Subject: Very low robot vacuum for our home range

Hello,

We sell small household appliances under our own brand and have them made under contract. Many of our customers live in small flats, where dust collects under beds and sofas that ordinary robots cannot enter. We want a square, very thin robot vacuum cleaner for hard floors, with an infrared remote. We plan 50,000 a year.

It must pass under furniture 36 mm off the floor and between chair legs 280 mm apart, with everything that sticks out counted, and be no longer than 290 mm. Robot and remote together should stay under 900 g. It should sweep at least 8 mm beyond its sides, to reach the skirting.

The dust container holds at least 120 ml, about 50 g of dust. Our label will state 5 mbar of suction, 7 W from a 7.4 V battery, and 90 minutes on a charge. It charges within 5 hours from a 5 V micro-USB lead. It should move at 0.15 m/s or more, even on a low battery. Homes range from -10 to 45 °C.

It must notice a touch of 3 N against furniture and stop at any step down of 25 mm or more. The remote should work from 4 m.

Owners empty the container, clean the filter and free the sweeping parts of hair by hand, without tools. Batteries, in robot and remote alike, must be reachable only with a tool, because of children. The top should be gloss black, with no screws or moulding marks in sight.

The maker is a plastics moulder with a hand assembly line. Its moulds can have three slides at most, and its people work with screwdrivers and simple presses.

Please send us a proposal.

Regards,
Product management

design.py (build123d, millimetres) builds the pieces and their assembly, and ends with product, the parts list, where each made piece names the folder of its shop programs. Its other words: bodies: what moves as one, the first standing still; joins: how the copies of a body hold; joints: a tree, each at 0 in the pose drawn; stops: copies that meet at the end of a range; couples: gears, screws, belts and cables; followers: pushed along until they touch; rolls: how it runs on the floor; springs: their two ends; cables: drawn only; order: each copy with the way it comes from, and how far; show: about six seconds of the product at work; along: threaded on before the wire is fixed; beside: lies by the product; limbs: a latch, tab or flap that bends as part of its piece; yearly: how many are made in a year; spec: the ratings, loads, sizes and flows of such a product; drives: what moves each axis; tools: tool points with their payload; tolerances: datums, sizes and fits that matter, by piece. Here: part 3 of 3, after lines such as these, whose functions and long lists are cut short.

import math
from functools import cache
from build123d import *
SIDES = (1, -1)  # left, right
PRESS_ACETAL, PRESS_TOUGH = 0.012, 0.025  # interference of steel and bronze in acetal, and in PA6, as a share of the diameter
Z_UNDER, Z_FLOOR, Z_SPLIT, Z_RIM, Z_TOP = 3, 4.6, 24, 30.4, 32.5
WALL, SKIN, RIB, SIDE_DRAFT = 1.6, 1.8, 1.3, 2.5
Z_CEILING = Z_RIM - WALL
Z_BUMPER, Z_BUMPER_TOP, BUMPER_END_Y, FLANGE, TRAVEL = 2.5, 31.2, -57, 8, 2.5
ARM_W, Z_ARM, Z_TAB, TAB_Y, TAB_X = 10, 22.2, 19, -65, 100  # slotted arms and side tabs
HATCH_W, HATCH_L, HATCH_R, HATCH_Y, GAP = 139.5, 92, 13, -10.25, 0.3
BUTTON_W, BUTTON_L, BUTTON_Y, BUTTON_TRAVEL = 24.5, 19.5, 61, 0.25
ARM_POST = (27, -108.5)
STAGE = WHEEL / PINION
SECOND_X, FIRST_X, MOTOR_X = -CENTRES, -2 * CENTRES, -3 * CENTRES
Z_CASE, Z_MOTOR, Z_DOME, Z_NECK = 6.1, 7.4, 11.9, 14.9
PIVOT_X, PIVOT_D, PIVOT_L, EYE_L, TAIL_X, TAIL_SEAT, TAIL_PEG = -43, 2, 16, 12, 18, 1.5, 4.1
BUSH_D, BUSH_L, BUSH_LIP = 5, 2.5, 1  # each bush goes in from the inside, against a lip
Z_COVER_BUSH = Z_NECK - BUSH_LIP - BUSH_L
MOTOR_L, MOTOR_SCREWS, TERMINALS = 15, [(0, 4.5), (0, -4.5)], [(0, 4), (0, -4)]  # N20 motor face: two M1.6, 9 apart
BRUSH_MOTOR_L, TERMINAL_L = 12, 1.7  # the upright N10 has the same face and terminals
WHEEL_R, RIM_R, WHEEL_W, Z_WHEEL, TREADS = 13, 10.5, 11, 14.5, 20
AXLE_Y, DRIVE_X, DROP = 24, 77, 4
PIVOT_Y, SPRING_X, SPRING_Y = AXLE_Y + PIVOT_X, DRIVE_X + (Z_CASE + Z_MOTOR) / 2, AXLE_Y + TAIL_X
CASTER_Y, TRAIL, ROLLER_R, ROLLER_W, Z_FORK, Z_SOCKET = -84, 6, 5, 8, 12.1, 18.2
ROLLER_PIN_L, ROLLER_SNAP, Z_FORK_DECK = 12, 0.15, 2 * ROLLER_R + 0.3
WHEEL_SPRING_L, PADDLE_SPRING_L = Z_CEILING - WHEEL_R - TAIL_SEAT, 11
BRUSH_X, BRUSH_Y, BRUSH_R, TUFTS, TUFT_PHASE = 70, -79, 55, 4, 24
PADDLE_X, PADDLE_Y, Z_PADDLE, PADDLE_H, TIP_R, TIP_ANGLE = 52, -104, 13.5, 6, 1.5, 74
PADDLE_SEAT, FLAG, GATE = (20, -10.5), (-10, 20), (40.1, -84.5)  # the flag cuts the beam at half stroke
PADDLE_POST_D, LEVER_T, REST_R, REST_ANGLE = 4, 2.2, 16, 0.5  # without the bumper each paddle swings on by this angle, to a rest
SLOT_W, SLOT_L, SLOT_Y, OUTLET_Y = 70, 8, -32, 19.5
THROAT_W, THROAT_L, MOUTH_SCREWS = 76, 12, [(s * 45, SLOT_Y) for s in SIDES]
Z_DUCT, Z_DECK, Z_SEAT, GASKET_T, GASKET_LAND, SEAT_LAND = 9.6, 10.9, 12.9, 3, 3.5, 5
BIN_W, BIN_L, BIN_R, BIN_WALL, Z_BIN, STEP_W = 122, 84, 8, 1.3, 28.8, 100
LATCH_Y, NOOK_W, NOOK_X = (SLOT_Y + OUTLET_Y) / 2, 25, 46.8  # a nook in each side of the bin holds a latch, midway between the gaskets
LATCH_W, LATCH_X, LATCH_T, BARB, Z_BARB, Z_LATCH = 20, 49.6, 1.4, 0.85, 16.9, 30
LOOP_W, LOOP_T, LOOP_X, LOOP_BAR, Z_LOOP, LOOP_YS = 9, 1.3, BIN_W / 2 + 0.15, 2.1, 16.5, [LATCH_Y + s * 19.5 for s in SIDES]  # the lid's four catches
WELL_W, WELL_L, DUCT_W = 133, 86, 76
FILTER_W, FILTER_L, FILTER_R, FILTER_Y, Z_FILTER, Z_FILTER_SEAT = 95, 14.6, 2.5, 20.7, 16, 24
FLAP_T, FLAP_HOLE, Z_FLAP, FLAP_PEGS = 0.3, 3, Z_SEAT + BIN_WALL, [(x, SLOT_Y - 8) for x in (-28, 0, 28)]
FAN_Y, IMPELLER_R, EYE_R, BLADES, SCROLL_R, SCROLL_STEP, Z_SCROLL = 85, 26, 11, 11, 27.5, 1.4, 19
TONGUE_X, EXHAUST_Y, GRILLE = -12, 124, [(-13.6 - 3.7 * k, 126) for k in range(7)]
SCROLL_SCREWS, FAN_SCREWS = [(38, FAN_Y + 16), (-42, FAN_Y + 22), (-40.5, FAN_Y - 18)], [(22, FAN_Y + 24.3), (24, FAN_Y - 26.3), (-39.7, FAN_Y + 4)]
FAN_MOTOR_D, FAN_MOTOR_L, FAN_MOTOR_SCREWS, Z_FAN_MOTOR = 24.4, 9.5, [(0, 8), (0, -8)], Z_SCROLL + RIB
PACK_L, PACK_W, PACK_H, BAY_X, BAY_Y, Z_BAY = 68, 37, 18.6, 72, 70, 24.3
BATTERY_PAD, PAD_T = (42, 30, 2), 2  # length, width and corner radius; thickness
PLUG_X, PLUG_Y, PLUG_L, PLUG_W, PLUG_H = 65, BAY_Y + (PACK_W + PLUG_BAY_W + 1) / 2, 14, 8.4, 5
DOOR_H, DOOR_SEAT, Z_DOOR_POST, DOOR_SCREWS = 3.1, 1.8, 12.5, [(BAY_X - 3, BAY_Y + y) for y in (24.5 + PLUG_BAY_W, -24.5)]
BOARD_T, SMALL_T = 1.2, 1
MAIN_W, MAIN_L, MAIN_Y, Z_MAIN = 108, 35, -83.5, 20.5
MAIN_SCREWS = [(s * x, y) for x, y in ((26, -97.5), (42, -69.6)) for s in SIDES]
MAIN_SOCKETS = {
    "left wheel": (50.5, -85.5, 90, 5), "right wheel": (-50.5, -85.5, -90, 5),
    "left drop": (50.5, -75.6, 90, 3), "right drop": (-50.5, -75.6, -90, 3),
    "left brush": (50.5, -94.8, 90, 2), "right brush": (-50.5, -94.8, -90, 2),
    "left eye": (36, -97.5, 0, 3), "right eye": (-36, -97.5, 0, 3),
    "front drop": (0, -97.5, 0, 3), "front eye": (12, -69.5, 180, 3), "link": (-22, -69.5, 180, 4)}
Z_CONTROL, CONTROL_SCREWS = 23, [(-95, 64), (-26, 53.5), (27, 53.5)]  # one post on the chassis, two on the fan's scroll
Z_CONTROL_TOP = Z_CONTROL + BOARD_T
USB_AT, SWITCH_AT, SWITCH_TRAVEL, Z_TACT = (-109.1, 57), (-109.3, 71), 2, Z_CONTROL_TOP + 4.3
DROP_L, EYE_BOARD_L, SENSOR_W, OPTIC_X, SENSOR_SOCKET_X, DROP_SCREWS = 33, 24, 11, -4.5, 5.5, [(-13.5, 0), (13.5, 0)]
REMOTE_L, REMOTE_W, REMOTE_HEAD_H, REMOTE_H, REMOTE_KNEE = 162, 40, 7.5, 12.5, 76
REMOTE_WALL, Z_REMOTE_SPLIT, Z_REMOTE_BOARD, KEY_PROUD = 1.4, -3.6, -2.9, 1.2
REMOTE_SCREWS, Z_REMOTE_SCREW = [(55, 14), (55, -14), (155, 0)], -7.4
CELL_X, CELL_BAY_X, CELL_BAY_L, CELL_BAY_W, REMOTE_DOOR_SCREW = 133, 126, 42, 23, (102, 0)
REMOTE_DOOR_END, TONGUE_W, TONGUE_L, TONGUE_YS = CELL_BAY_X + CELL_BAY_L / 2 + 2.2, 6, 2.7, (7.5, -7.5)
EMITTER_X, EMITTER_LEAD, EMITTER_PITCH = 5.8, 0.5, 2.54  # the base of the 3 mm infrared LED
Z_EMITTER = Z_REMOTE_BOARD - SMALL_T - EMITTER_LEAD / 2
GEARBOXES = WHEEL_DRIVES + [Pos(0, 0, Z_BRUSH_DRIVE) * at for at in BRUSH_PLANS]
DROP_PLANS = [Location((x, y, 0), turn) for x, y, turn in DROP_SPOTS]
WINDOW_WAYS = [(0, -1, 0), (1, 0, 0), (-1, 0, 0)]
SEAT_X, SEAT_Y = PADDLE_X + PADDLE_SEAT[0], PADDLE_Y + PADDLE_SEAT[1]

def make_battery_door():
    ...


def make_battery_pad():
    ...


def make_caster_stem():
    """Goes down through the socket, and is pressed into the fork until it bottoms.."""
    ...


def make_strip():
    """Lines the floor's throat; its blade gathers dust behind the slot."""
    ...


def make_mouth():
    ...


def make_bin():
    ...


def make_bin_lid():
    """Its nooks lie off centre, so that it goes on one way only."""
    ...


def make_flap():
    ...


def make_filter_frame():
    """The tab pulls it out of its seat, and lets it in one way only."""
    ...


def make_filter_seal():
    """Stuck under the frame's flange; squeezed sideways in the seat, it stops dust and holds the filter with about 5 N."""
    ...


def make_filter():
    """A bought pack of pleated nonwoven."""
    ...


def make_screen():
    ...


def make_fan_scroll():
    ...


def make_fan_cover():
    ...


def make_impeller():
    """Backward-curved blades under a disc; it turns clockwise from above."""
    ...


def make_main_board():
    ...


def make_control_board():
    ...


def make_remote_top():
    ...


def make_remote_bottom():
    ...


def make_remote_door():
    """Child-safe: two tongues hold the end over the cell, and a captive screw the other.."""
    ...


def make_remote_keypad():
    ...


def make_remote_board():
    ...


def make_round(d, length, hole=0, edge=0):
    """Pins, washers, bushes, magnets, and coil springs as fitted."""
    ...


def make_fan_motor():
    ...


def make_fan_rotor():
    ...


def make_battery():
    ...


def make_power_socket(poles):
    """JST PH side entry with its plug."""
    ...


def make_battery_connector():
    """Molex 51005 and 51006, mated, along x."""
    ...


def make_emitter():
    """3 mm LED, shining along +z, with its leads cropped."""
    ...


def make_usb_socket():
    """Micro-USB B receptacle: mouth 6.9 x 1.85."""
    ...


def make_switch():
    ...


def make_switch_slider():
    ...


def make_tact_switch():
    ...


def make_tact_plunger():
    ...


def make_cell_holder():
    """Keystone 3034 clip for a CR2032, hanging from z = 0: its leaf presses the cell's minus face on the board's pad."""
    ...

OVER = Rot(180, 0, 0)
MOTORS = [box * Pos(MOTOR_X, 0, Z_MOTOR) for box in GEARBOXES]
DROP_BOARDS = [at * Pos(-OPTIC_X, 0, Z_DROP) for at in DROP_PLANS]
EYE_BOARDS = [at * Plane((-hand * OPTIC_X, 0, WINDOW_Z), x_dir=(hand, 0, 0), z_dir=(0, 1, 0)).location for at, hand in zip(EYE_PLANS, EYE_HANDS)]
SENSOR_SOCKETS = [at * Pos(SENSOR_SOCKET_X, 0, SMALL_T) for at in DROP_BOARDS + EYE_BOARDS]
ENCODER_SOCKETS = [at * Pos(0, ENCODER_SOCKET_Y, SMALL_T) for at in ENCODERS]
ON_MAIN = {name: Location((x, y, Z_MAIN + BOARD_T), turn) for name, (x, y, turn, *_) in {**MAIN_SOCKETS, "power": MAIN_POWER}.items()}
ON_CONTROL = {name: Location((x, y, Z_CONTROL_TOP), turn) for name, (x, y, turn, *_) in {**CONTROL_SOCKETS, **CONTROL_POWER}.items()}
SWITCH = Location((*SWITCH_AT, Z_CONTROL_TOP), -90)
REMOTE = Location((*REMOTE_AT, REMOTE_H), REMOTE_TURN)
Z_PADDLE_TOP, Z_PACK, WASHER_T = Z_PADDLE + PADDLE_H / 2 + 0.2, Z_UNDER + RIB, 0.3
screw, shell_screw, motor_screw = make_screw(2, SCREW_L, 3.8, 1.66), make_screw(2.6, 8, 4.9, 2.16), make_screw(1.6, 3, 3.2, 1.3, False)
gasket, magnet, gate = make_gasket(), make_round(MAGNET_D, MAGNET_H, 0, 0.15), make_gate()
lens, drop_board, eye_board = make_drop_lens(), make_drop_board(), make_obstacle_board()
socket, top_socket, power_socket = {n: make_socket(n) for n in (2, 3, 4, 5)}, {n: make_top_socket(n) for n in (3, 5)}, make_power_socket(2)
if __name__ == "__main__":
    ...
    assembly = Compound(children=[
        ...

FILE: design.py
        Pos(-ROLLER_PIN_L / 2, CASTER_Y + TRAIL, ROLLER_R) * Rot(0, 90, 0) * make_round(PIVOT_D, ROLLER_PIN_L, 0, 0.2),  # Roller pin-1
        Pos(0, CASTER_Y) * make_caster_stem(),  # Caster stem-1
        Location() * make_strip(),  # Gathering strip-1
        Location() * make_mouth(),  # Suction mouth-1
        *[Pos(x, y, Z_UNDER + DOOR_SEAT) * OVER * screw for x, y in MOUTH_SCREWS],  # Mouth screw
        *[Pos(0, y, Z_DECK) * gasket for y in (SLOT_Y, OUTLET_Y)],  # Air gasket
        Location() * make_bin(),  # Dust bin-1
        Location() * make_bin_lid(),  # Bin lid-1
        Location() * make_flap(),  # Inlet flap-1
        Location() * make_filter_frame(),  # Filter frame-1
        Location() * make_filter_seal(),  # Filter seal-1
        Location() * make_filter(),  # Fine filter-1
        Pos(0, 0, Z_FILTER_SEAT + 1.1) * make_screen(),  # Coarse screen-1
        Location() * make_fan_scroll(),  # Fan scroll-1
        Location() * make_fan_cover(),  # Fan cover-1
        Pos(0, FAN_Y) * make_impeller(),  # Impeller-1
        Pos(0, FAN_Y, Z_FAN_MOTOR) * make_fan_motor(),  # Fan motor-1
        Pos(0, FAN_Y, Z_FAN_MOTOR) * make_fan_rotor(),  # Fan motor rotor-1
        *[Pos(x, FAN_Y + y, Z_SCROLL) * OVER * motor_screw for x, y in FAN_MOTOR_SCREWS],  # Nylon patch screw
        *[Pos(x, y, z) * screw for spots, z in ((SCROLL_SCREWS, Z_DECK), (FAN_SCREWS, Z_FAN_MOTOR)) for x, y in spots],  # Fan screw
        Pos(BAY_X, BAY_Y, Z_PACK) * make_battery(),  # Battery pack-1
        Pos(PLUG_X, PLUG_Y, Z_PACK) * make_battery_connector(),  # Battery connector-1
        Pos(BAY_X, BAY_Y, Z_BAY - PAD_T) * make_battery_pad(),  # Battery pad-1
        Pos(0, 0, Z_UNDER) * make_battery_door(),  # Battery door-1
        *[Pos(x, y, Z_UNDER + DOOR_SEAT) * OVER * screw for x, y in DOOR_SCREWS],  # Door screw
        Pos(0, 0, Z_MAIN) * make_main_board(),  # Main board-1
        *[Pos(x, y, Z_MAIN + BOARD_T) * screw for x, y in MAIN_SCREWS],  # Board screw
        *[Pos(s * GATE[0], GATE[1], Z_MAIN) * gate for s in SIDES],  # Optical gate
        Pos(0, 0, Z_CONTROL) * make_control_board(),  # Control board-1
        *[Pos(x, y, Z_CONTROL_TOP) * screw for x, y in CONTROL_SCREWS],  # Board screw
        *[ON_MAIN[name] * socket[5] for name in ("left wheel", "right wheel")],  # Wheel socket
        *[ON_MAIN[name] * socket[3] for name, (*_, poles) in MAIN_SOCKETS.items() if poles == 3],  # Sensor socket
        *[at * socket[2] for at in (ON_MAIN["left brush"], ON_MAIN["right brush"], ON_CONTROL["fan"])],  # Motor socket
        *[at * socket[4] for at in (ON_MAIN["link"], ON_CONTROL["link"])],  # Link socket
        *[at * power_socket for at in (ON_MAIN["power"], ON_CONTROL["main"])],  # Power socket
        ON_CONTROL["battery"] * make_power_socket(3),  # Battery socket-1
        Location((*USB_AT, Z_CONTROL_TOP), -90) * make_usb_socket(),  # USB socket-1
        SWITCH * make_switch(),  # Main switch-1
        SWITCH * Pos(SWITCH_TRAVEL / 2, 0) * make_switch_slider(),  # Main switch slider-1
        Pos(0, BUTTON_Y, Z_CONTROL_TOP) * make_tact_switch(),  # Start switch-1
        Pos(0, BUTTON_Y, Z_CONTROL_TOP) * make_tact_plunger(),  # Start switch plunger-1
        *[at * Rot(0, 0, turn) * lens for at in DROP_PLANS for turn in (0, 180)],  # Drop sensor lens
        *[at * drop_board for at in DROP_BOARDS],  # Drop sensor board
        *[at * Pos(x, y, SMALL_T) * screw for at in DROP_BOARDS for x, y in DROP_SCREWS],  # Sensor screw
        *[at * eye_board for at in EYE_BOARDS],  # Obstacle sensor board
        *[at * top_socket[3] for at in SENSOR_SOCKETS],  # Upright socket
        REMOTE * make_remote_top(),  # Remote top-1
        REMOTE * make_remote_keypad(),  # Remote keypad-1
        REMOTE * Pos(0, 0, Z_REMOTE_BOARD - SMALL_T) * make_remote_board(),  # Remote board-1
        REMOTE * Pos(EMITTER_X, 0, Z_EMITTER) * Rot(0, -90, 0) * make_emitter(),  # Infrared LED-1
        REMOTE * Pos(CELL_X, 0, Z_REMOTE_BOARD - SMALL_T) * make_cell_holder(),  # Cell holder-1
        REMOTE * Pos(CELL_X, 0, Z_REMOTE_BOARD - SMALL_T) * OVER * make_round(20, 3.2, 0, 0.3),  # Coin cell-1
        REMOTE * make_remote_bottom(),  # Remote bottom-1
        REMOTE * Pos(0, 0, -REMOTE_H) * make_remote_door(),  # Remote door-1
        *[REMOTE * Pos(x, y, Z_REMOTE_SCREW) * OVER * screw for x, y in REMOTE_SCREWS],  # Remote screw
        REMOTE * Pos(*REMOTE_DOOR_SCREW, DOOR_SEAT - REMOTE_H) * OVER * screw,  # Remote screw-4
        REMOTE * Pos(*REMOTE_DOOR_SCREW, DOOR_H - REMOTE_H) * make_round(4, 0.4, 1.8),  # Retaining washer-1
    ])


# ---------------------------------------------------------------- product

UP, DOWN = [0, 0, 1], [0, 0, -1]
HANDS = ("left", "right")
PINCH = 6  # degrees by which the bin's latches are pressed in
DRIVES = ("left wheel", "right wheel", "left brush", "right brush")


def copies(name, *numbers):
    return [f"{name}-{n}" for n in numbers]


def spot(at, x=0, y=0, z=0):
    return [round(v, 3) for v in (at * Pos(x, y, z)).position]


def way(at, x=0, y=0, z=0):
    return [round(v, 4) for v in (at * Pos(x, y, z)).position - at.position]


def corners(a, b):
    return [list(map(min, a, b)), list(map(max, a, b))]


def put(names, side=None, travel=35):
    step = {"put": [names] if isinstance(names, str) else names}
    return {**step, "from": side, "travel": travel} if side else step


def hinge(name, on, at, axis, **more):
    return {"name": name, "type": "hinge", "on": on, "moves": name, "at": at, "axis": axis, **more}


def slide(name, on, at, axis, travel, **more):
    return {"name": name, "type": "slide", "on": on, "moves": name, "at": at, "axis": axis, "range": [0, travel], **more}


def made(name, material, finish, **more):
    return {name: {"folder": name.lower().replace(" ", "_"), "material": material, "finish": finish, **more}}


def bought(names, what, finish=None, material=None, grams=None, **more):
    facts = {"bought": what, "finish": finish, "material": material, "grams": grams, **more}
    return {name: {key: value for key, value in facts.items() if value} for name in names.split(", ")}


def tapped(spots):
    return [{"male": False, "d": 1.6, "pitch": 0.35, "from": [x, y, 0], "to": [x, y, 2.4]} for x, y in spots]


GLOSS, BLACK, SMOKED, WHITE, BOARD = "#2b2b2f plastic", "#202022 plastic", "#322826 plastic", "#ece9df plastic", "green plastic"
WHEEL_MOTOR = "N20 brushed DC motor with knurled front shaft and rear shaft, 7.4 V 1 W 9000 rpm, 0.4 mNm rated, 1.6 mNm stall"
BRUSH_MOTOR = "N10 brushed DC motor with knurled shaft, 7.4 V 0.5 W 9000 rpm, 0.3 mNm rated, 1.2 mNm stall"
FAN_MOTOR = "flat brushless motor with built-in driver and knurled shaft, 24 x 9.5 mm, 7.4 V 3.5 W 11000 rpm"
pieces = {
    **made("Chassis", "ABS", BLACK), **made("Top shell", "ABS", GLOSS), **made("Top panel", "ABS", GLOSS),
    **made("Hatch", "ABS", GLOSS), **made("Bumper", "ABS", GLOSS),
    **made("Button", "PC", SMOKED), **made("Receiver window", "PC", SMOKED),
    **made("Front window", "PC", SMOKED), **made("Left window", "PC", SMOKED), **made("Right window", "PC", SMOKED),
    **made("Paddle", "acetal (POM)", BLACK),
    **made("Paddle spring", "spring steel", "steel"), **made("Wheel spring", "spring steel", "steel"),
    **made("Gear case", "acetal (POM)", BLACK), **made("Gear cover", "acetal (POM)", BLACK),
    **made("Wheel shaft", "stainless steel 304", "steel"), **made("Brush shaft", "stainless steel 304", "steel"), **made("Caster stem", "stainless steel 304", "steel"),
    **made("Pinion", "PA6", WHITE), **made("Cluster gear", "acetal (POM)", WHITE), **made("Output gear", "PA6", WHITE),
    **made("Wheel hub", "PA6", BLACK), **made("Tyre", "TPE", "dark grey rubber"),
    **made("Brush hub", "PA6", BLACK), **made("Brush cap", "PA6", BLACK, set=True), **made("Felt washer", "felt", "grey felt"),
    **made("Caster fork", "acetal (POM)", BLACK), **made("Caster roller", "PA6", WHITE),
    **made("Gathering strip", "TPE", "grey rubber"), **made("Suction mouth", "ABS", BLACK), **made("Air gasket", "foam", "dark grey foam"),
    **made("Dust bin", "ABS", "clear"), **made("Bin lid", "ABS", "clear"), **made("Inlet flap", "rubber EPDM", "grey rubber"), **made("Filter frame", "ABS", "grey plastic"),
    **made("Filter seal", "foam", "dark grey foam"), **made("Fan scroll", "ABS", BLACK), **made("Fan cover", "ABS", BLACK), **made("Impeller", "PA6", WHITE),
    **made("Battery door", "ABS", BLACK), **made("Battery pad", "foam", "dark grey foam"), **made("Drop sensor lens", "PC", "clear"),
    **made("Main board", "FR4", BOARD), **made("Control board", "FR4", BOARD), **made("Encoder board", "FR4", BOARD),
    **made("Drop sensor board", "FR4", BOARD), **made("Obstacle sensor board", "FR4", BOARD), **made("Remote board", "FR4", BOARD),
    **made("Remote top", "ABS", GLOSS), **made("Remote bottom", "ABS", GLOSS), **made("Remote door", "ABS", GLOSS),
    **made("Remote keypad", "silicone", "#dfe1e6 plastic"),
    **bought("Pivot screw, Case screw, Brush drive screw, Mouth screw, Fan screw, Door screw, Board screw, Sensor screw, Remote screw", "TAPPING 2x6"),
    **bought("Shell screw", "TAPPING 2.6x8"), **bought("Nylon patch screw", "ISO7045 M1.6x3"), **bought("Washer", "ISO7089 M2"), **bought("Magnet", "MAGNET 4x1.5"),
    **bought("Gear pin", "ISO2338 1.5x12"), **bought("Pivot pin", "ISO2338 2x16"), **bought("Roller pin", "ISO2338 2x12"),
    **bought("Wheel clip", "DIN6799 2.3"), **bought("Brush detent ring", "ORING 2.4x1"),
    **bought("Retaining washer", "nylon retaining washer for a 2 mm screw, 1.8 x 4 x 0.4", WHITE, "PA6", 0.01),
    **bought("Bush", "oil-filled sintered bronze bush 3 x 5 x 2.5", "bronze", "sintered bronze", 0.2),
    **bought("Wheel motor", WHEEL_MOTOR, "zinc steel", "steel", 4, threads=tapped(MOTOR_SCREWS)), **bought("Wheel motor rotor", WHEEL_MOTOR, "steel", "steel", 1.5),
    **bought("Brush motor", BRUSH_MOTOR, "zinc steel", "steel", 3.2, threads=tapped(MOTOR_SCREWS)), **bought("Brush motor rotor", BRUSH_MOTOR, "steel", "steel", 1.1),
    **bought("Fan motor", FAN_MOTOR, "zinc steel", "steel", 12, threads=tapped(FAN_MOTOR_SCREWS)), **bought("Fan motor rotor", FAN_MOTOR, "steel", "steel", 6),
    **bought("Encoder disc", "magnetic encoder disc 14 x 2, 6 poles, for a 1 mm shaft", "dark grey plastic", "PA6", 1),
    **bought("Bristle tuft", "bundle of 0.15 mm nylon bristles, 50 mm, fused head, set 16 degrees down", "black plastic", "PA6", 0.3, flexible=True),
    **bought("Fine filter", "pleated nonwoven filter pack 91 x 12 x 7", "white felt", "felt", 1),
    **bought("Coarse screen", "nylon filter mesh 94 x 17", "grey plastic", "PA6", 0.2),
    **bought("Battery pack", "lithium-ion battery 7.4 V 2 Ah, two 18650 cells with protection board, 10k thermistor and 3-core lead", "blue plastic", None, 95),
    **bought("Optical gate", "ITR9608-F slotted optical sensor", "black plastic", "PC", 0.7),
    **bought("Wheel socket", "JST GH 5-pole side-entry socket with plug", WHITE, "PA6", 0.3),
    **bought("Link socket", "JST GH 4-pole side-entry socket with plug", WHITE, "PA6", 0.25),
    **bought("Sensor socket", "JST GH 3-pole side-entry socket with plug", WHITE, "PA6", 0.2),
    **bought("Motor socket", "JST GH 2-pole side-entry socket with plug", WHITE, "PA6", 0.2),
    **bought("Encoder socket", "JST GH 5-pole top-entry socket with plug", WHITE, "PA6", 0.3),
    **bought("Upright socket", "JST GH 3-pole top-entry socket with plug", WHITE, "PA6", 0.2),
    **bought("Power socket", "JST PH 2-pole side-entry socket with plug, 2 A", WHITE, "PA6", 0.5),
    **bought("Battery socket", "JST PH 3-pole side-entry socket with plug, 2 A", WHITE, "PA6", 0.6),
    **bought("Battery connector", "Molex 51005 and 51006 3-pole wire-to-wire plug and receptacle, keyed, 2 A", WHITE, "PA6", 0.5),
    **bought("Infrared LED", "SFH4346 infrared LED, 3 mm, 940 nm, 90 mW/sr at 100 mA", "dark grey plastic", "PC", 0.1),
    **bought("USB socket", "micro-USB B socket", "steel", "stainless steel 304", 0.3),
    **bought("Main switch, Main switch slider", "side-operated slide switch with a 4 mm knob, SPDT 12 V", "black plastic", "PA6", 0.2),
    **bought("Start switch, Start switch plunger", "tact switch 6 x 6 x 4.3, 1.6 N", "black plastic", "PA6", 0.15),
    **bought("Cell holder", "Keystone 3034 spring contact clip for a CR2032", "steel", "phosphor bronze", 0.8, flexible=True), **bought("Coin cell", "CR2032 coin cell", "steel", "stainless steel 304", 3)}

bodies = {
    "frame": ["Chassis-1"],
    "bumper": ["Bumper-1", "Front window-1", "Left window-1", "Right window-1"],
    "hatch": ["Hatch-1", *copies("Magnet", 1, 2)],
    "bin": ["Dust bin-1", "Inlet flap-1", "Filter frame-1", "Filter seal-1", "Fine filter-1", "Coarse screen-1"], "bin lid": ["Bin lid-1"],
    "button": ["Button-1", "Start switch plunger-1"], "main switch": ["Main switch slider-1"],
    "fan": ["Impeller-1", "Fan motor rotor-1"],
    "caster": ["Caster fork-1", "Roller pin-1", "Caster stem-1"], "caster roller": ["Caster roller-1"]}
joints = [
    slide("bumper", "frame", [0, ARM_POST[1], Z_ARM], [0, 1, 0], TRAVEL),
    slide("hatch", "frame", [0, HATCH_Y, Z_RIM], UP, 70, loose=True),  # shut, two pairs of magnets hold it with about 4 N
    slide("bin", "frame", [0, HATCH_Y, Z_FLOOR], UP, 40, comes_out=True, holds_by="hand", after={"hatch": 70, "left latch": PINCH, "right latch": PINCH}),
    slide("bin lid", "bin", [0, HATCH_Y, Z_BIN], UP, 18, comes_out=True, holds_by=["Bin lid-1", "Dust bin-1"], after={"hatch": 70}),
    slide("button", "frame", [0, BUTTON_Y, Z_TACT], DOWN, BUTTON_TRAVEL, holds_by=["Start switch-1", "Start switch plunger-1"]),
    slide("main switch", "frame", spot(SWITCH, z=1.75), [0, 1, 0], SWITCH_TRAVEL, holds_by=["Main switch-1", "Main switch slider-1"]),
    hinge("fan", "frame", [0, FAN_Y, Z_FAN_MOTOR], DOWN),
    hinge("caster", "frame", [0, CASTER_Y, Z_FORK], UP),
    hinge("caster roller", "caster", [0, CASTER_Y + TRAIL, ROLLER_R], [1, 0, 0])]
joins = [
    *([name, "Bumper-1", "glue"] for name in bodies["bumper"][1:]), ["Top panel-1", "Top shell-1", "glue"], ["Receiver window-1", "Top panel-1", "glue"],
    *([f"Magnet-{n}", "Hatch-1" if n < 3 else "Top shell-1", "glue"] for n in (1, 2, 3, 4)),
    ["Air gasket-1", "Suction mouth-1", "glue"], ["Air gasket-2", "Fan scroll-1", "glue"], ["Battery pad-1", "Chassis-1", "glue"],
    *([name, "Chassis-1", "glue"] for name in copies("Drop sensor lens", *range(1, 7))),
    ["Inlet flap-1", "Dust bin-1", "glue"], ["Filter seal-1", "Filter frame-1", "glue"], ["Filter seal-1", "Dust bin-1", "press"],
    ["Fine filter-1", "Filter frame-1", "glue"], ["Coarse screen-1", "Filter frame-1", "glue"],
    ["Impeller-1", "Fan motor rotor-1", "press"], ["Caster stem-1", "Caster fork-1", "press"], ["Roller pin-1", "Caster fork-1", "snap"], ["Button-1", "Start switch plunger-1", "rests"]]
SOLDERED = {
    "Main board-1": [*copies("Wheel socket", 1, 2), *copies("Sensor socket", *range(1, 7)), *copies("Motor socket", 1, 2), "Link socket-1", "Power socket-1", *copies("Optical gate", 1, 2)],
    "Control board-1": ["Motor socket-3", "Link socket-2", "Power socket-2", "Battery socket-1", "USB socket-1", "Main switch-1", "Start switch-1"],
    "Remote board-1": ["Cell holder-1", "Infrared LED-1"],
    **{f"Drop sensor board-{n}": [f"Upright socket-{n}"] for n in (1, 2, 3)},
    **{f"Obstacle sensor board-{n}": [f"Upright socket-{n + 3}"] for n in (1, 2, 3)},
    **{f"Encoder board-{n}": [f"Encoder socket-{n}", f"Wheel motor-{n}"] for n in (1, 2)}}
joins += [[part, board, "solder"] for board, parts in SOLDERED.items() for part in parts]
couples, drives, springs, followers, limbs, stops, order = [], [], [], [], [], [], []

# The four gearboxes: rotor, two cluster gears and output, 53.9 to 1
for n, (name, box) in enumerate(zip(DRIVES, GEARBOXES), 1):
    pair, is_wheel, k = (2 * n - 1, 2 * n), n < 3, (n - 1) % 2 + 1
    motor, rotor = (f"{'Wheel' if is_wheel else 'Brush'} motor{part}-{k}" for part in ("", " rotor"))
    case, cover, pinion, output = (f"{piece}-{n}" for piece in ("Gear case", "Gear cover", "Pinion", "Output gear"))
    shaft = f"{'Wheel' if is_wheel else 'Brush'} shaft-{k}"
    (first, second), bushes, pins = copies("Cluster gear", *pair), copies("Bush", *pair), copies("Gear pin", *pair)
    out, back = way(box, z=1), way(box, z=-1)
    on, axis = (f"{HANDS[k - 1]} arm", [1, 0, 0]) if is_wheel else ("frame", [0, 0, -SIDES[k - 1]])
    if is_wheel:
        bodies[on] = [case, cover, motor, *bushes, *pins, *copies("Case screw", *pair), *copies("Nylon patch screw", *pair), f"Encoder board-{k}", f"Encoder socket-{k}", f"Pivot pin-{k}"]
        joints.append(hinge(on, "frame", spot(box, PIVOT_X, 0, EYE_L / 2), [-1, 0, 0], range=[0, DROP], lifted=True))
        carried = [f"Wheel hub-{k}", f"Tyre-{k}", f"Wheel clip-{k}"]
    else:
        carried = [f"Brush hub-{k}", f"Brush cap-{k}", f"Brush detent ring-{k}", *copies("Bristle tuft", *range(TUFTS * k - 3, TUFTS * k + 1))]
    train = [(name, 0, [output, shaft, *carried]), (f"{name} second gear", SECOND_X, [second]), (f"{name} first gear", FIRST_X, [first]),
             (f"{name} rotor", MOTOR_X, [pinion, rotor] + [f"Encoder disc-{k}"] * is_wheel)]
    for body, x, members in train:
        bodies[body] = members
        joints.append(hinge(body, on, spot(box, x, 0, Z_CASE), axis))
    couples += [{"follows": b[0], "drive": a[0], "ratio": -STAGE, "between": [b[2][0], a[2][0]]} for a, b in zip(train, train[1:])]
    drives.append({"joint": name, "by": [motor, rotor], "rated": 0.015 if is_wheel else 0.011, "peak": 0.055 if is_wheel else 0.04, "speed": 1000})
    joins += [[a, b, "press"] for a, b in ((bushes[0], case), (bushes[1], cover), (pins[0], case), (pins[1], case), (pinion, rotor), (output, shaft))]
    order += [
        {"group": f"{name} cover", "steps": [put(cover), put(bushes[1], back), put([motor, rotor], out), put(copies("Nylon patch screw", *pair), back), put(pinion, back)]},
        {"group": f"{name} output", "steps": [put(shaft), put(output, back)]}]
    steps = [put(case), put(bushes[0], out), put(pins, out), put(first, out), put(second, out), put(f"@{name} output", out), put(f"@{name} cover", out), put(copies("Case screw", *pair), out)]
    if is_wheel:
        joins += [[f"Tyre-{k}", carried[0], "overmould"], [carried[0], shaft, "press"], [f"Encoder disc-{k}", rotor, "press"], [f"Pivot pin-{k}", case, "press"]]
        order += [{"group": f"{name} and tyre", "steps": [put(carried[0]), put(carried[1], back)]},
                  {"group": f"{name} encoder", "steps": [put(f"Encoder board-{k}"), put(f"Encoder socket-{k}", back)]}]
        steps += [put(f"@{name} encoder", out), put(f"Encoder disc-{k}", out), put(f"@{name} and tyre", out),
                  {"put": [carried[2]], "path": [way(box, x=-4.6), way(box, z=20)]}, put(f"Pivot pin-{k}", back)]
    else:
        joins += [[carried[1], carried[0], "stake"], [carried[2], shaft, "snap"]]
        order.append({"group": name, "steps": [put(carried[0]), put(carried[2:], DOWN), put(carried[1], DOWN)]})
    order.append({"group": f"{name} drive", "steps": steps})

# Wheel springs, bumper paddles, the bin's latches and its lid's loops
for n, (s, hand) in enumerate(zip(SIDES, HANDS), 1):
    bodies[f"{hand} paddle"] = [f"Paddle-{n}"]
    joints.append(hinge(f"{hand} paddle", "frame", [s * PADDLE_X, PADDLE_Y, Z_PADDLE], [0, 0, s], range=[-REST_ANGLE, 7.5]))
    limbs.append({"name": f"{hand} latch", "of": "Dust bin-1", "at": [s * (LATCH_X + LATCH_T / 2), LATCH_Y, Z_FLOOR + 2], "axis": [0, -s, 0], "range": [0, PINCH],
                  "box": corners((s * (LATCH_X - 1), LATCH_Y - LATCH_W / 2 - 1, Z_FLOOR + 2), (s * (LATCH_X + 3), LATCH_Y + LATCH_W / 2 + 1, Z_RIM))})
    for end, y in zip(("rear", "front"), LOOP_YS):
        limbs.append({"name": f"{hand} {end} loop", "of": "Bin lid-1", "at": [s * (LOOP_X + LOOP_T / 2), y, Z_BIN - 0.1], "axis": [0, -s, 0], "range": [0, 4],
                      "box": corners((s * (LOOP_X - 0.5), y - LOOP_W / 2 - 1, Z_LOOP - LOOP_BAR - 1), (s * (LOOP_X + 3), y + LOOP_W / 2 + 1, Z_BIN - 0.1))})
        followers.append({"joint": f"{hand} {end} loop", "between": [f"{hand} {end} loop", "Dust bin-1"], "toward": -1})
    followers.append({"joint": f"{hand} paddle", "between": [f"Paddle-{n}", "Bumper-1"], "toward": -1})
    stops.append({"joint": f"{hand} paddle", "at": -REST_ANGLE, "between": [f"Paddle-{n}", "Chassis-1"]})
    springs += [
        {"copy": f"Wheel spring-{n}", "from": [f"{hand} arm", [s * SPRING_X, SPRING_Y, WHEEL_R + TAIL_SEAT]], "to": ["frame", [s * SPRING_X, SPRING_Y, Z_CEILING]]},
        {"copy": f"Paddle spring-{n}", "from": [f"{hand} paddle", [s * SEAT_X, SEAT_Y, Z_PADDLE]], "to": ["frame", [s * SEAT_X, SEAT_Y + PADDLE_SPRING_L, Z_PADDLE]]}]
    stops += [{"joint": f"{hand} arm", "at": at, "between": [f"Gear cover-{n}", other]} for at, other in ((0, "Top shell-1"), (DROP, "Chassis-1"))]
limbs.append({"name": "inlet flap", "of": "Inlet flap-1", "box": [[-SLOT_W, SLOT_Y - 5, Z_FLAP - 1], [SLOT_W, SLOT_Y + 10, Z_FLAP + 2]],
              "at": [0, SLOT_Y - 5, Z_FLAP + FLAP_T], "axis": [1, 0, 0], "range": [0, 60]})
stops += [{"joint": "bumper", "at": at, "between": ["Bumper-1", "Top shell-1"]} for at in (0, TRAVEL)]
stops.append({"joint": "bin", "at": 0, "between": ["Dust bin-1", "Chassis-1"]})
drives.append({"joint": "fan", "by": ["Fan motor-1", "Fan motor rotor-1"], "rated": 0.002, "peak": 0.006, "speed": 66000})

order += [
    {"group": "roller", "steps": [put("Caster roller-1"), put("Roller pin-1", [1, 0, 0])]},
    {"group": "fan rotor", "steps": [put("Fan cover-1"), put(["Fan motor-1", "Fan motor rotor-1"], UP), put(copies("Nylon patch screw", 9, 10), DOWN), put("Impeller-1", DOWN)]},
    {"group": "main board", "steps": [put("Main board-1"), put(SOLDERED["Main board-1"][:-2], UP), put(SOLDERED["Main board-1"][-2:], DOWN)]},
    {"group": "control board", "steps": [put("Control board-1"), put(SOLDERED["Control board-1"][:-2], UP), put(["Main switch-1", "Main switch slider-1"], UP), put(["Start switch-1", "Start switch plunger-1"], UP)]},
    *({"group": f"drop sensor {n}", "steps": [put(f"Drop sensor board-{n}"), put(f"Upright socket-{n}", UP)]} for n in (1, 2, 3)),
    *({"group": f"obstacle sensor {n}", "steps": [put(f"Obstacle sensor board-{n}"), put(f"Upright socket-{n + 3}", way(at, z=1))]} for n, at in enumerate(EYE_BOARDS, 1)),
    {"group": "bumper", "steps": [put("Bumper-1"), *(put(name, [-v for v in out], 20) for name, out in zip(bodies["bumper"][1:], WINDOW_WAYS))]},
    {"group": "top", "steps": [put("Top shell-1"), put(copies("Magnet", 3, 4), UP), put("Button-1", UP), put("Top panel-1", UP), put("Receiver window-1", DOWN)]},
    {"group": "filter", "steps": [put("Filter frame-1"), put("Filter seal-1", DOWN), put("Fine filter-1", UP), put("Coarse screen-1", UP)]},
    {"group": "bin", "steps": [put("Dust bin-1"), put("Inlet flap-1", UP), put("@filter", UP), put("Bin lid-1", UP)]},
    {"group": "hatch", "steps": [put("Hatch-1"), put(copies("Magnet", 1, 2), DOWN)]},
    {"group": "remote board", "steps": [put("Remote board-1"), put(SOLDERED["Remote board-1"], DOWN)]},
    {"group": "remote", "steps": [put("Remote top-1"), put("Remote keypad-1", DOWN), put("@remote board", DOWN), put("Remote bottom-1", DOWN), put(copies("Remote screw", 1, 2, 3), DOWN),
                                  {"put": ["Coin cell-1"], "path": [way(REMOTE, x=-17.5), [0, 0, -20]]}, put("Retaining washer-1", DOWN),
                                  {"put": ["Remote door-1"], "turn": {"at": spot(REMOTE, REMOTE_DOOR_END, 0, -REMOTE_H), "axis": way(REMOTE, y=-1), "angle": 12},
                                   "path": [way(REMOTE, x=-2.4), [0, 0, -20]]}, put("Remote screw-4", DOWN)]},
    put("Chassis-1"), put("Caster fork-1", DOWN), put("Caster stem-1", UP), put("@roller", DOWN),
    put(copies("Drop sensor lens", *range(1, 7)), UP), *(put(f"@drop sensor {n}", UP) for n in (1, 2, 3)), put(copies("Sensor screw", *range(1, 7)), UP),
    put("Gathering strip-1", UP), put("Suction mouth-1", UP), put(copies("Mouth screw", 1, 2), DOWN),
    *(put(f"@{name} drive", UP) for name in DRIVES), put(copies("Brush drive screw", 1, 2, 3, 4), UP),
    put("Fan scroll-1", UP), put(copies("Fan screw", 1, 2, 3), UP), put("@fan rotor", UP), put(copies("Fan screw", 4, 5, 6), UP), put(copies("Air gasket", 1, 2), UP),
    put(copies("Paddle", 1, 2), UP), put(copies("Washer", 1, 2), UP), put(copies("Pivot screw", 1, 2), UP), put(copies("Paddle spring", 1, 2), UP),
    *(put(f"@obstacle sensor {n}", UP) for n in (1, 2, 3)), put("@main board", UP), put(copies("Board screw", 1, 2, 3, 4), UP),
    put("@control board", UP), put(copies("Board screw", 5, 6, 7), UP),  # every lead is plugged and hooked in now, while the chassis is open
    put(copies("Wheel spring", 1, 2), UP), put("@bumper", UP), put("@top", UP), put(copies("Shell screw", *range(1, 7)), DOWN),
    put("Battery pad-1", DOWN), put("Battery connector-1", DOWN), put("Battery pack-1", DOWN), put("Battery door-1", DOWN), put(copies("Door screw", 1, 2), DOWN),
    put(copies("Felt washer", 1, 2), DOWN), put("@left brush", DOWN), put("@right brush", DOWN),
    put("@bin", UP), put("@hatch", UP), put("@remote", UP)]


def plug(at, leaves, body="frame", kind="side"):
    """Where the cores of a lead leave, or enter, the back of a plug."""
    pitch, y, z, out = {"side": (1.25, -5.5, 2.1, (0, -1, 0)), "power": (2, -6.6, 2.75, (0, -1, 0)), "top": (1.25, 0.4, 7.3, (0, 0, 1))}[kind]
    sign = 1 if leaves else -1
    return lambda e: [body, spot(at, sign * e * pitch, y, z), way(at, *(sign * v for v in out))]


def lead(colours, start, points, end, s=1, d=0.8):
    """Cores side by side through points (x, y, z, direction), mirrored for the right side. start, end: a core's end for its place in the row."""
    cores = []
    for k, colour in enumerate(colours):
        e, middle = k - (len(colours) - 1) / 2, []
        for x, y, z, (u, v, w) in points:
            left = Vector(-v, s * u).normalized() if u or v else Vector(1, 0)
            middle.append(["frame", [round(c, 2) for c in Vector(s * x, y, z) + left * (e * d)], [s * u, v, w]])
        cores.append({"d": d, "finish": f"{colour} rubber", "through": [start(e), *middle, end(e)]})
    return cores


# Rails
#   BAT   7.4 V, 2 Ah pack with its protection board; 0.95 A running, 2 A peak. Its 3-core lead (plus, minus, thermistor) meets a harness to the control board: fuse, then the main switch's transistor.
#   VBUS  5 V, 1.3 A from the USB socket; the step-up charger gives the pack 8.4 V, 0.6 A, while the pack's own thermistor reads 0 to 45 C.
#   VM    BAT after the main switch; feeds the fan on the control board, and the main board by the power leads.
#   3V3   regulator on the main board, 0.1 A: controller, sensors, encoders, receiver.
# Loads and inputs
#   Wheel motors 0.15 A, 0.45 A stalled: TB6612 bridges on the main board; encoders to the controller; one 5-core lead a side.
#   Brush motors 0.07 A, 0.35 A stalled: a transistor and a resettable fuse each on the main board; two single leads a side.
#   The right brush's socket is wired the other way round, so that the two like drives sweep toward each other.
#   Fan 0.47 A: transistor on the control board; 2-core lead. Its command, the start key, its lamp and the charge signal run in the 4-core link.
#   Three drop and three obstacle sensors: analogue inputs, one 3-core lead each. Bumper gates and remote receiver sit on the main board.
#   No brakes and no emergency stop: the main switch cuts all drives.
# The leads between boards lie flat, without a twist: the first pole of one socket meets the last of the other, and the boards are wired so.
# Nothing is wired to the top shell. The link and power leads lie under hooks in the channel between bin well and wheel well.
# The battery harness is folded in its bay, so that the connector comes 30 mm out of the door's opening to be plugged.
POWER, BATTERY, SENSOR = ("red", "black"), ("red", "black", "yellow"), ("orange", "white", "black")
CHANNEL_X, CHANNEL_Y = WELL_W / 2 + WALL + 2.3, HATCH_Y - WELL_L / 2 - WALL - 2.3


def channel(z):
    """Under the three hooks, round the bin well's front corner."""
    return [(-44, CHANNEL_Y, z, (-1, 0, 0)), (-60, CHANNEL_Y, z, (-1, 0, 0)), (-CHANNEL_X, -47, z, (0, 1, 0)), (-CHANNEL_X, 22, z, (0, 1, 0))]


def connector_end(side, way_x):
    return lambda e: ["frame", [PLUG_X + side * PLUG_L / 2, PLUG_Y + 2 * e * way_x, Z_PACK + PLUG_H / 2], [way_x, 0, 0]]


cables = [
    *lead(SENSOR[::-1], plug(SENSOR_SOCKETS[0], True, kind="top"), [(-5.5, -108.3, 24.2, (1, -0.3, 0))], plug(ON_MAIN["front drop"], False)),
    *lead(SENSOR[::-1], plug(SENSOR_SOCKETS[3], True, kind="top"), [(11, -90, 17.5, (0, 1, -0.1)), (12, -64, 15.6, (0, 1, 0)), (12, -59.8, 19.7, (0, 0, 1))], plug(ON_MAIN["front eye"], False)),
    *lead(("yellow", "green", "blue", "grey"), plug(ON_MAIN["link"], True),
          [(-27, -58.5, 20, (-1, 0.1, -1)), *channel(7.5), (-68, 39, 19, (0.4, 1, 0.8))], plug(ON_CONTROL["link"], False)),
    *lead(POWER[::-1], lambda e: ["frame", [-FAN_MOTOR_D / 2, FAN_Y - e, 25], [-1, 0, 0]], [(-25, 84, 25, (-1, -0.2, 0))], plug(ON_CONTROL["fan"], False)),
    *lead(POWER, plug(ON_MAIN["power"], True, kind="power"), [(-36, -59, 19.5, (-0.5, 0.3, -1)), *channel(11), (-CHANNEL_X, 37, 22.5, (0, 1, 0.9))],
          plug(ON_CONTROL["main"], False, kind="power"), d=1.3),
    *lead(BATTERY, plug(ON_CONTROL["battery"], True, kind="power"),
          [(39, 70, 27.2, (0, 1, 0)), (37, 86, 27.2, (0, 1, 0)), (44, PLUG_Y, 25.5, (1, 0, -0.5)), (56, PLUG_Y, 22.6, (1, 0, 0)), (75, PLUG_Y, 22.6, (1, 0, 0)), (83, PLUG_Y, 14.7, (0.01, 0, -1))], connector_end(1, -1), d=1.3),
    *lead(BATTERY, connector_end(-1, -1), [(50.5, PLUG_Y, 13.2, (0.01, 0, 1)), (57, PLUG_Y, 19.5, (1, 0, 0))], lambda e: ["frame", [66 + 1.3 * e, BAY_Y + 16.4, 19.5], [0, -1, 0]], d=1.3)]
for k, (s, hand) in enumerate(zip(SIDES, HANDS)):
    motor, row = MOTORS[k + 2], TERMINALS[0][1] - TERMINALS[1][1]
    cables += [
        *lead(("red", "brown", "black", "white", "orange"), plug(ON_MAIN[f"{hand} wheel"], True),
              [(64, -76, 24.5, (0.3, 1, 0)), (70.9, -48, 22, (0, 1, 0)), (70.9, -14.5, 22, (0, 1, 0)), (77, -8.3, 23, (1, 0, 0.1))], plug(ENCODER_SOCKETS[k], False, f"{hand} arm", "top"), s),
        *lead(SENSOR, plug(ON_MAIN[f"{hand} drop"], True), [(65, -69, 23, (0.7, 1, 0)), (74.5, -48, 23, (0.1, 1, 0)), (81, -32, 25, (1, 0.5, 0))], plug(SENSOR_SOCKETS[k + 1], False, kind="top"), s),
        *lead(SENSOR, plug(ON_MAIN[f"{hand} eye"], True), [(43, -110, 24, (1, 0, 0)), (58, -100, 27, (0.5, 1, 0)), (66, -80, 26.5, (0.5, 1, 0)), (80, -74.3, 22.6, (1, -0.25, -0.35))],
              plug(SENSOR_SOCKETS[k + 4], False, kind="top"), s)]
    for e, colour in zip((-0.5, 0.5), POWER):
        y, back = -e * row, way(motor, x=-1)
        cables.append({"d": 0.8, "finish": f"{colour} rubber", "through": [
            plug(ON_MAIN[f"{hand} brush"], True)(e), ["frame", spot(motor, 26, y / 2 + 2 * s, BRUSH_MOTOR_L), way(motor, -1, 0, 0.1)],
            ["frame", spot(motor, 8, y, BRUSH_MOTOR_L + 1), back], ["frame", spot(motor, 0.45, y, BRUSH_MOTOR_L + 1), back]]})

product = {
    "name": "Ultra-thin square robot vacuum cleaner",
    "yearly": 50000,
    "pieces": pieces, "bodies": bodies, "joins": joins, "joints": joints, "stops": stops, "couples": couples, "followers": followers,
    "limbs": limbs, "springs": springs, "drives": drives, "cables": cables, "order": order,
    "rolls": {"along": [0, -1, 0], "wheels": [["left wheel", "Tyre-1"], ["right wheel", "Tyre-2"], ["caster roller", "Caster roller-1"]]},
    "tools": [{"on": "Dust bin-1", "at": [0, HATCH_Y, Z_FLOOR + BIN_WALL], "payload_kg": 0.05}],
    "beside": ["Remote bottom-1"],
    # The cores of these seats are ground to size after the first shots
    "tolerances": {name: {"features": [{"at": [0, 0, z], "d": round(BUSH_D * (1 - PRESS_ACETAL), 2), "size": [-0.04, 0.04]}]}
                   for name, z in (("Gear case", BUSH_LIP + BUSH_L / 2), ("Gear cover", Z_COVER_BUSH + BUSH_L / 2))},
    "show": [
        {"move": {"button": BUTTON_TRAVEL}, "seconds": 0.3},
        {"move": {"button": 0, "roll": 220, "left brush": 900, "right brush": 900, "fan": 3600}, "seconds": 2.2, "steady": True},
        {"move": {"bumper": TRAVEL}, "seconds": 0.3},
        {"move": {"bumper": 0, "roll": 120, "left brush": 1440, "right brush": 1440, "fan": 5760}, "seconds": 1.3, "steady": True},
        {"move": {"hatch": 70}, "seconds": 0.9},
        {"move": {"left latch": PINCH, "right latch": PINCH}, "seconds": 0.3},
        {"move": {"bin": 35}, "seconds": 0.9}],
    "spec": {"grams": 755, "volts": 7.4, "watts": 7, "run_hours": 1.5, "celsius": [-10, 45],
             "flows": [{"of": "air", "bar": 0.005, "in": [0, SLOT_Y, Z_UNDER + 0.5], "out": [GRILLE[3][0], EXHAUST_Y + 2, Z_DECK + 4], "open": {"inlet flap": 60}}]},
}
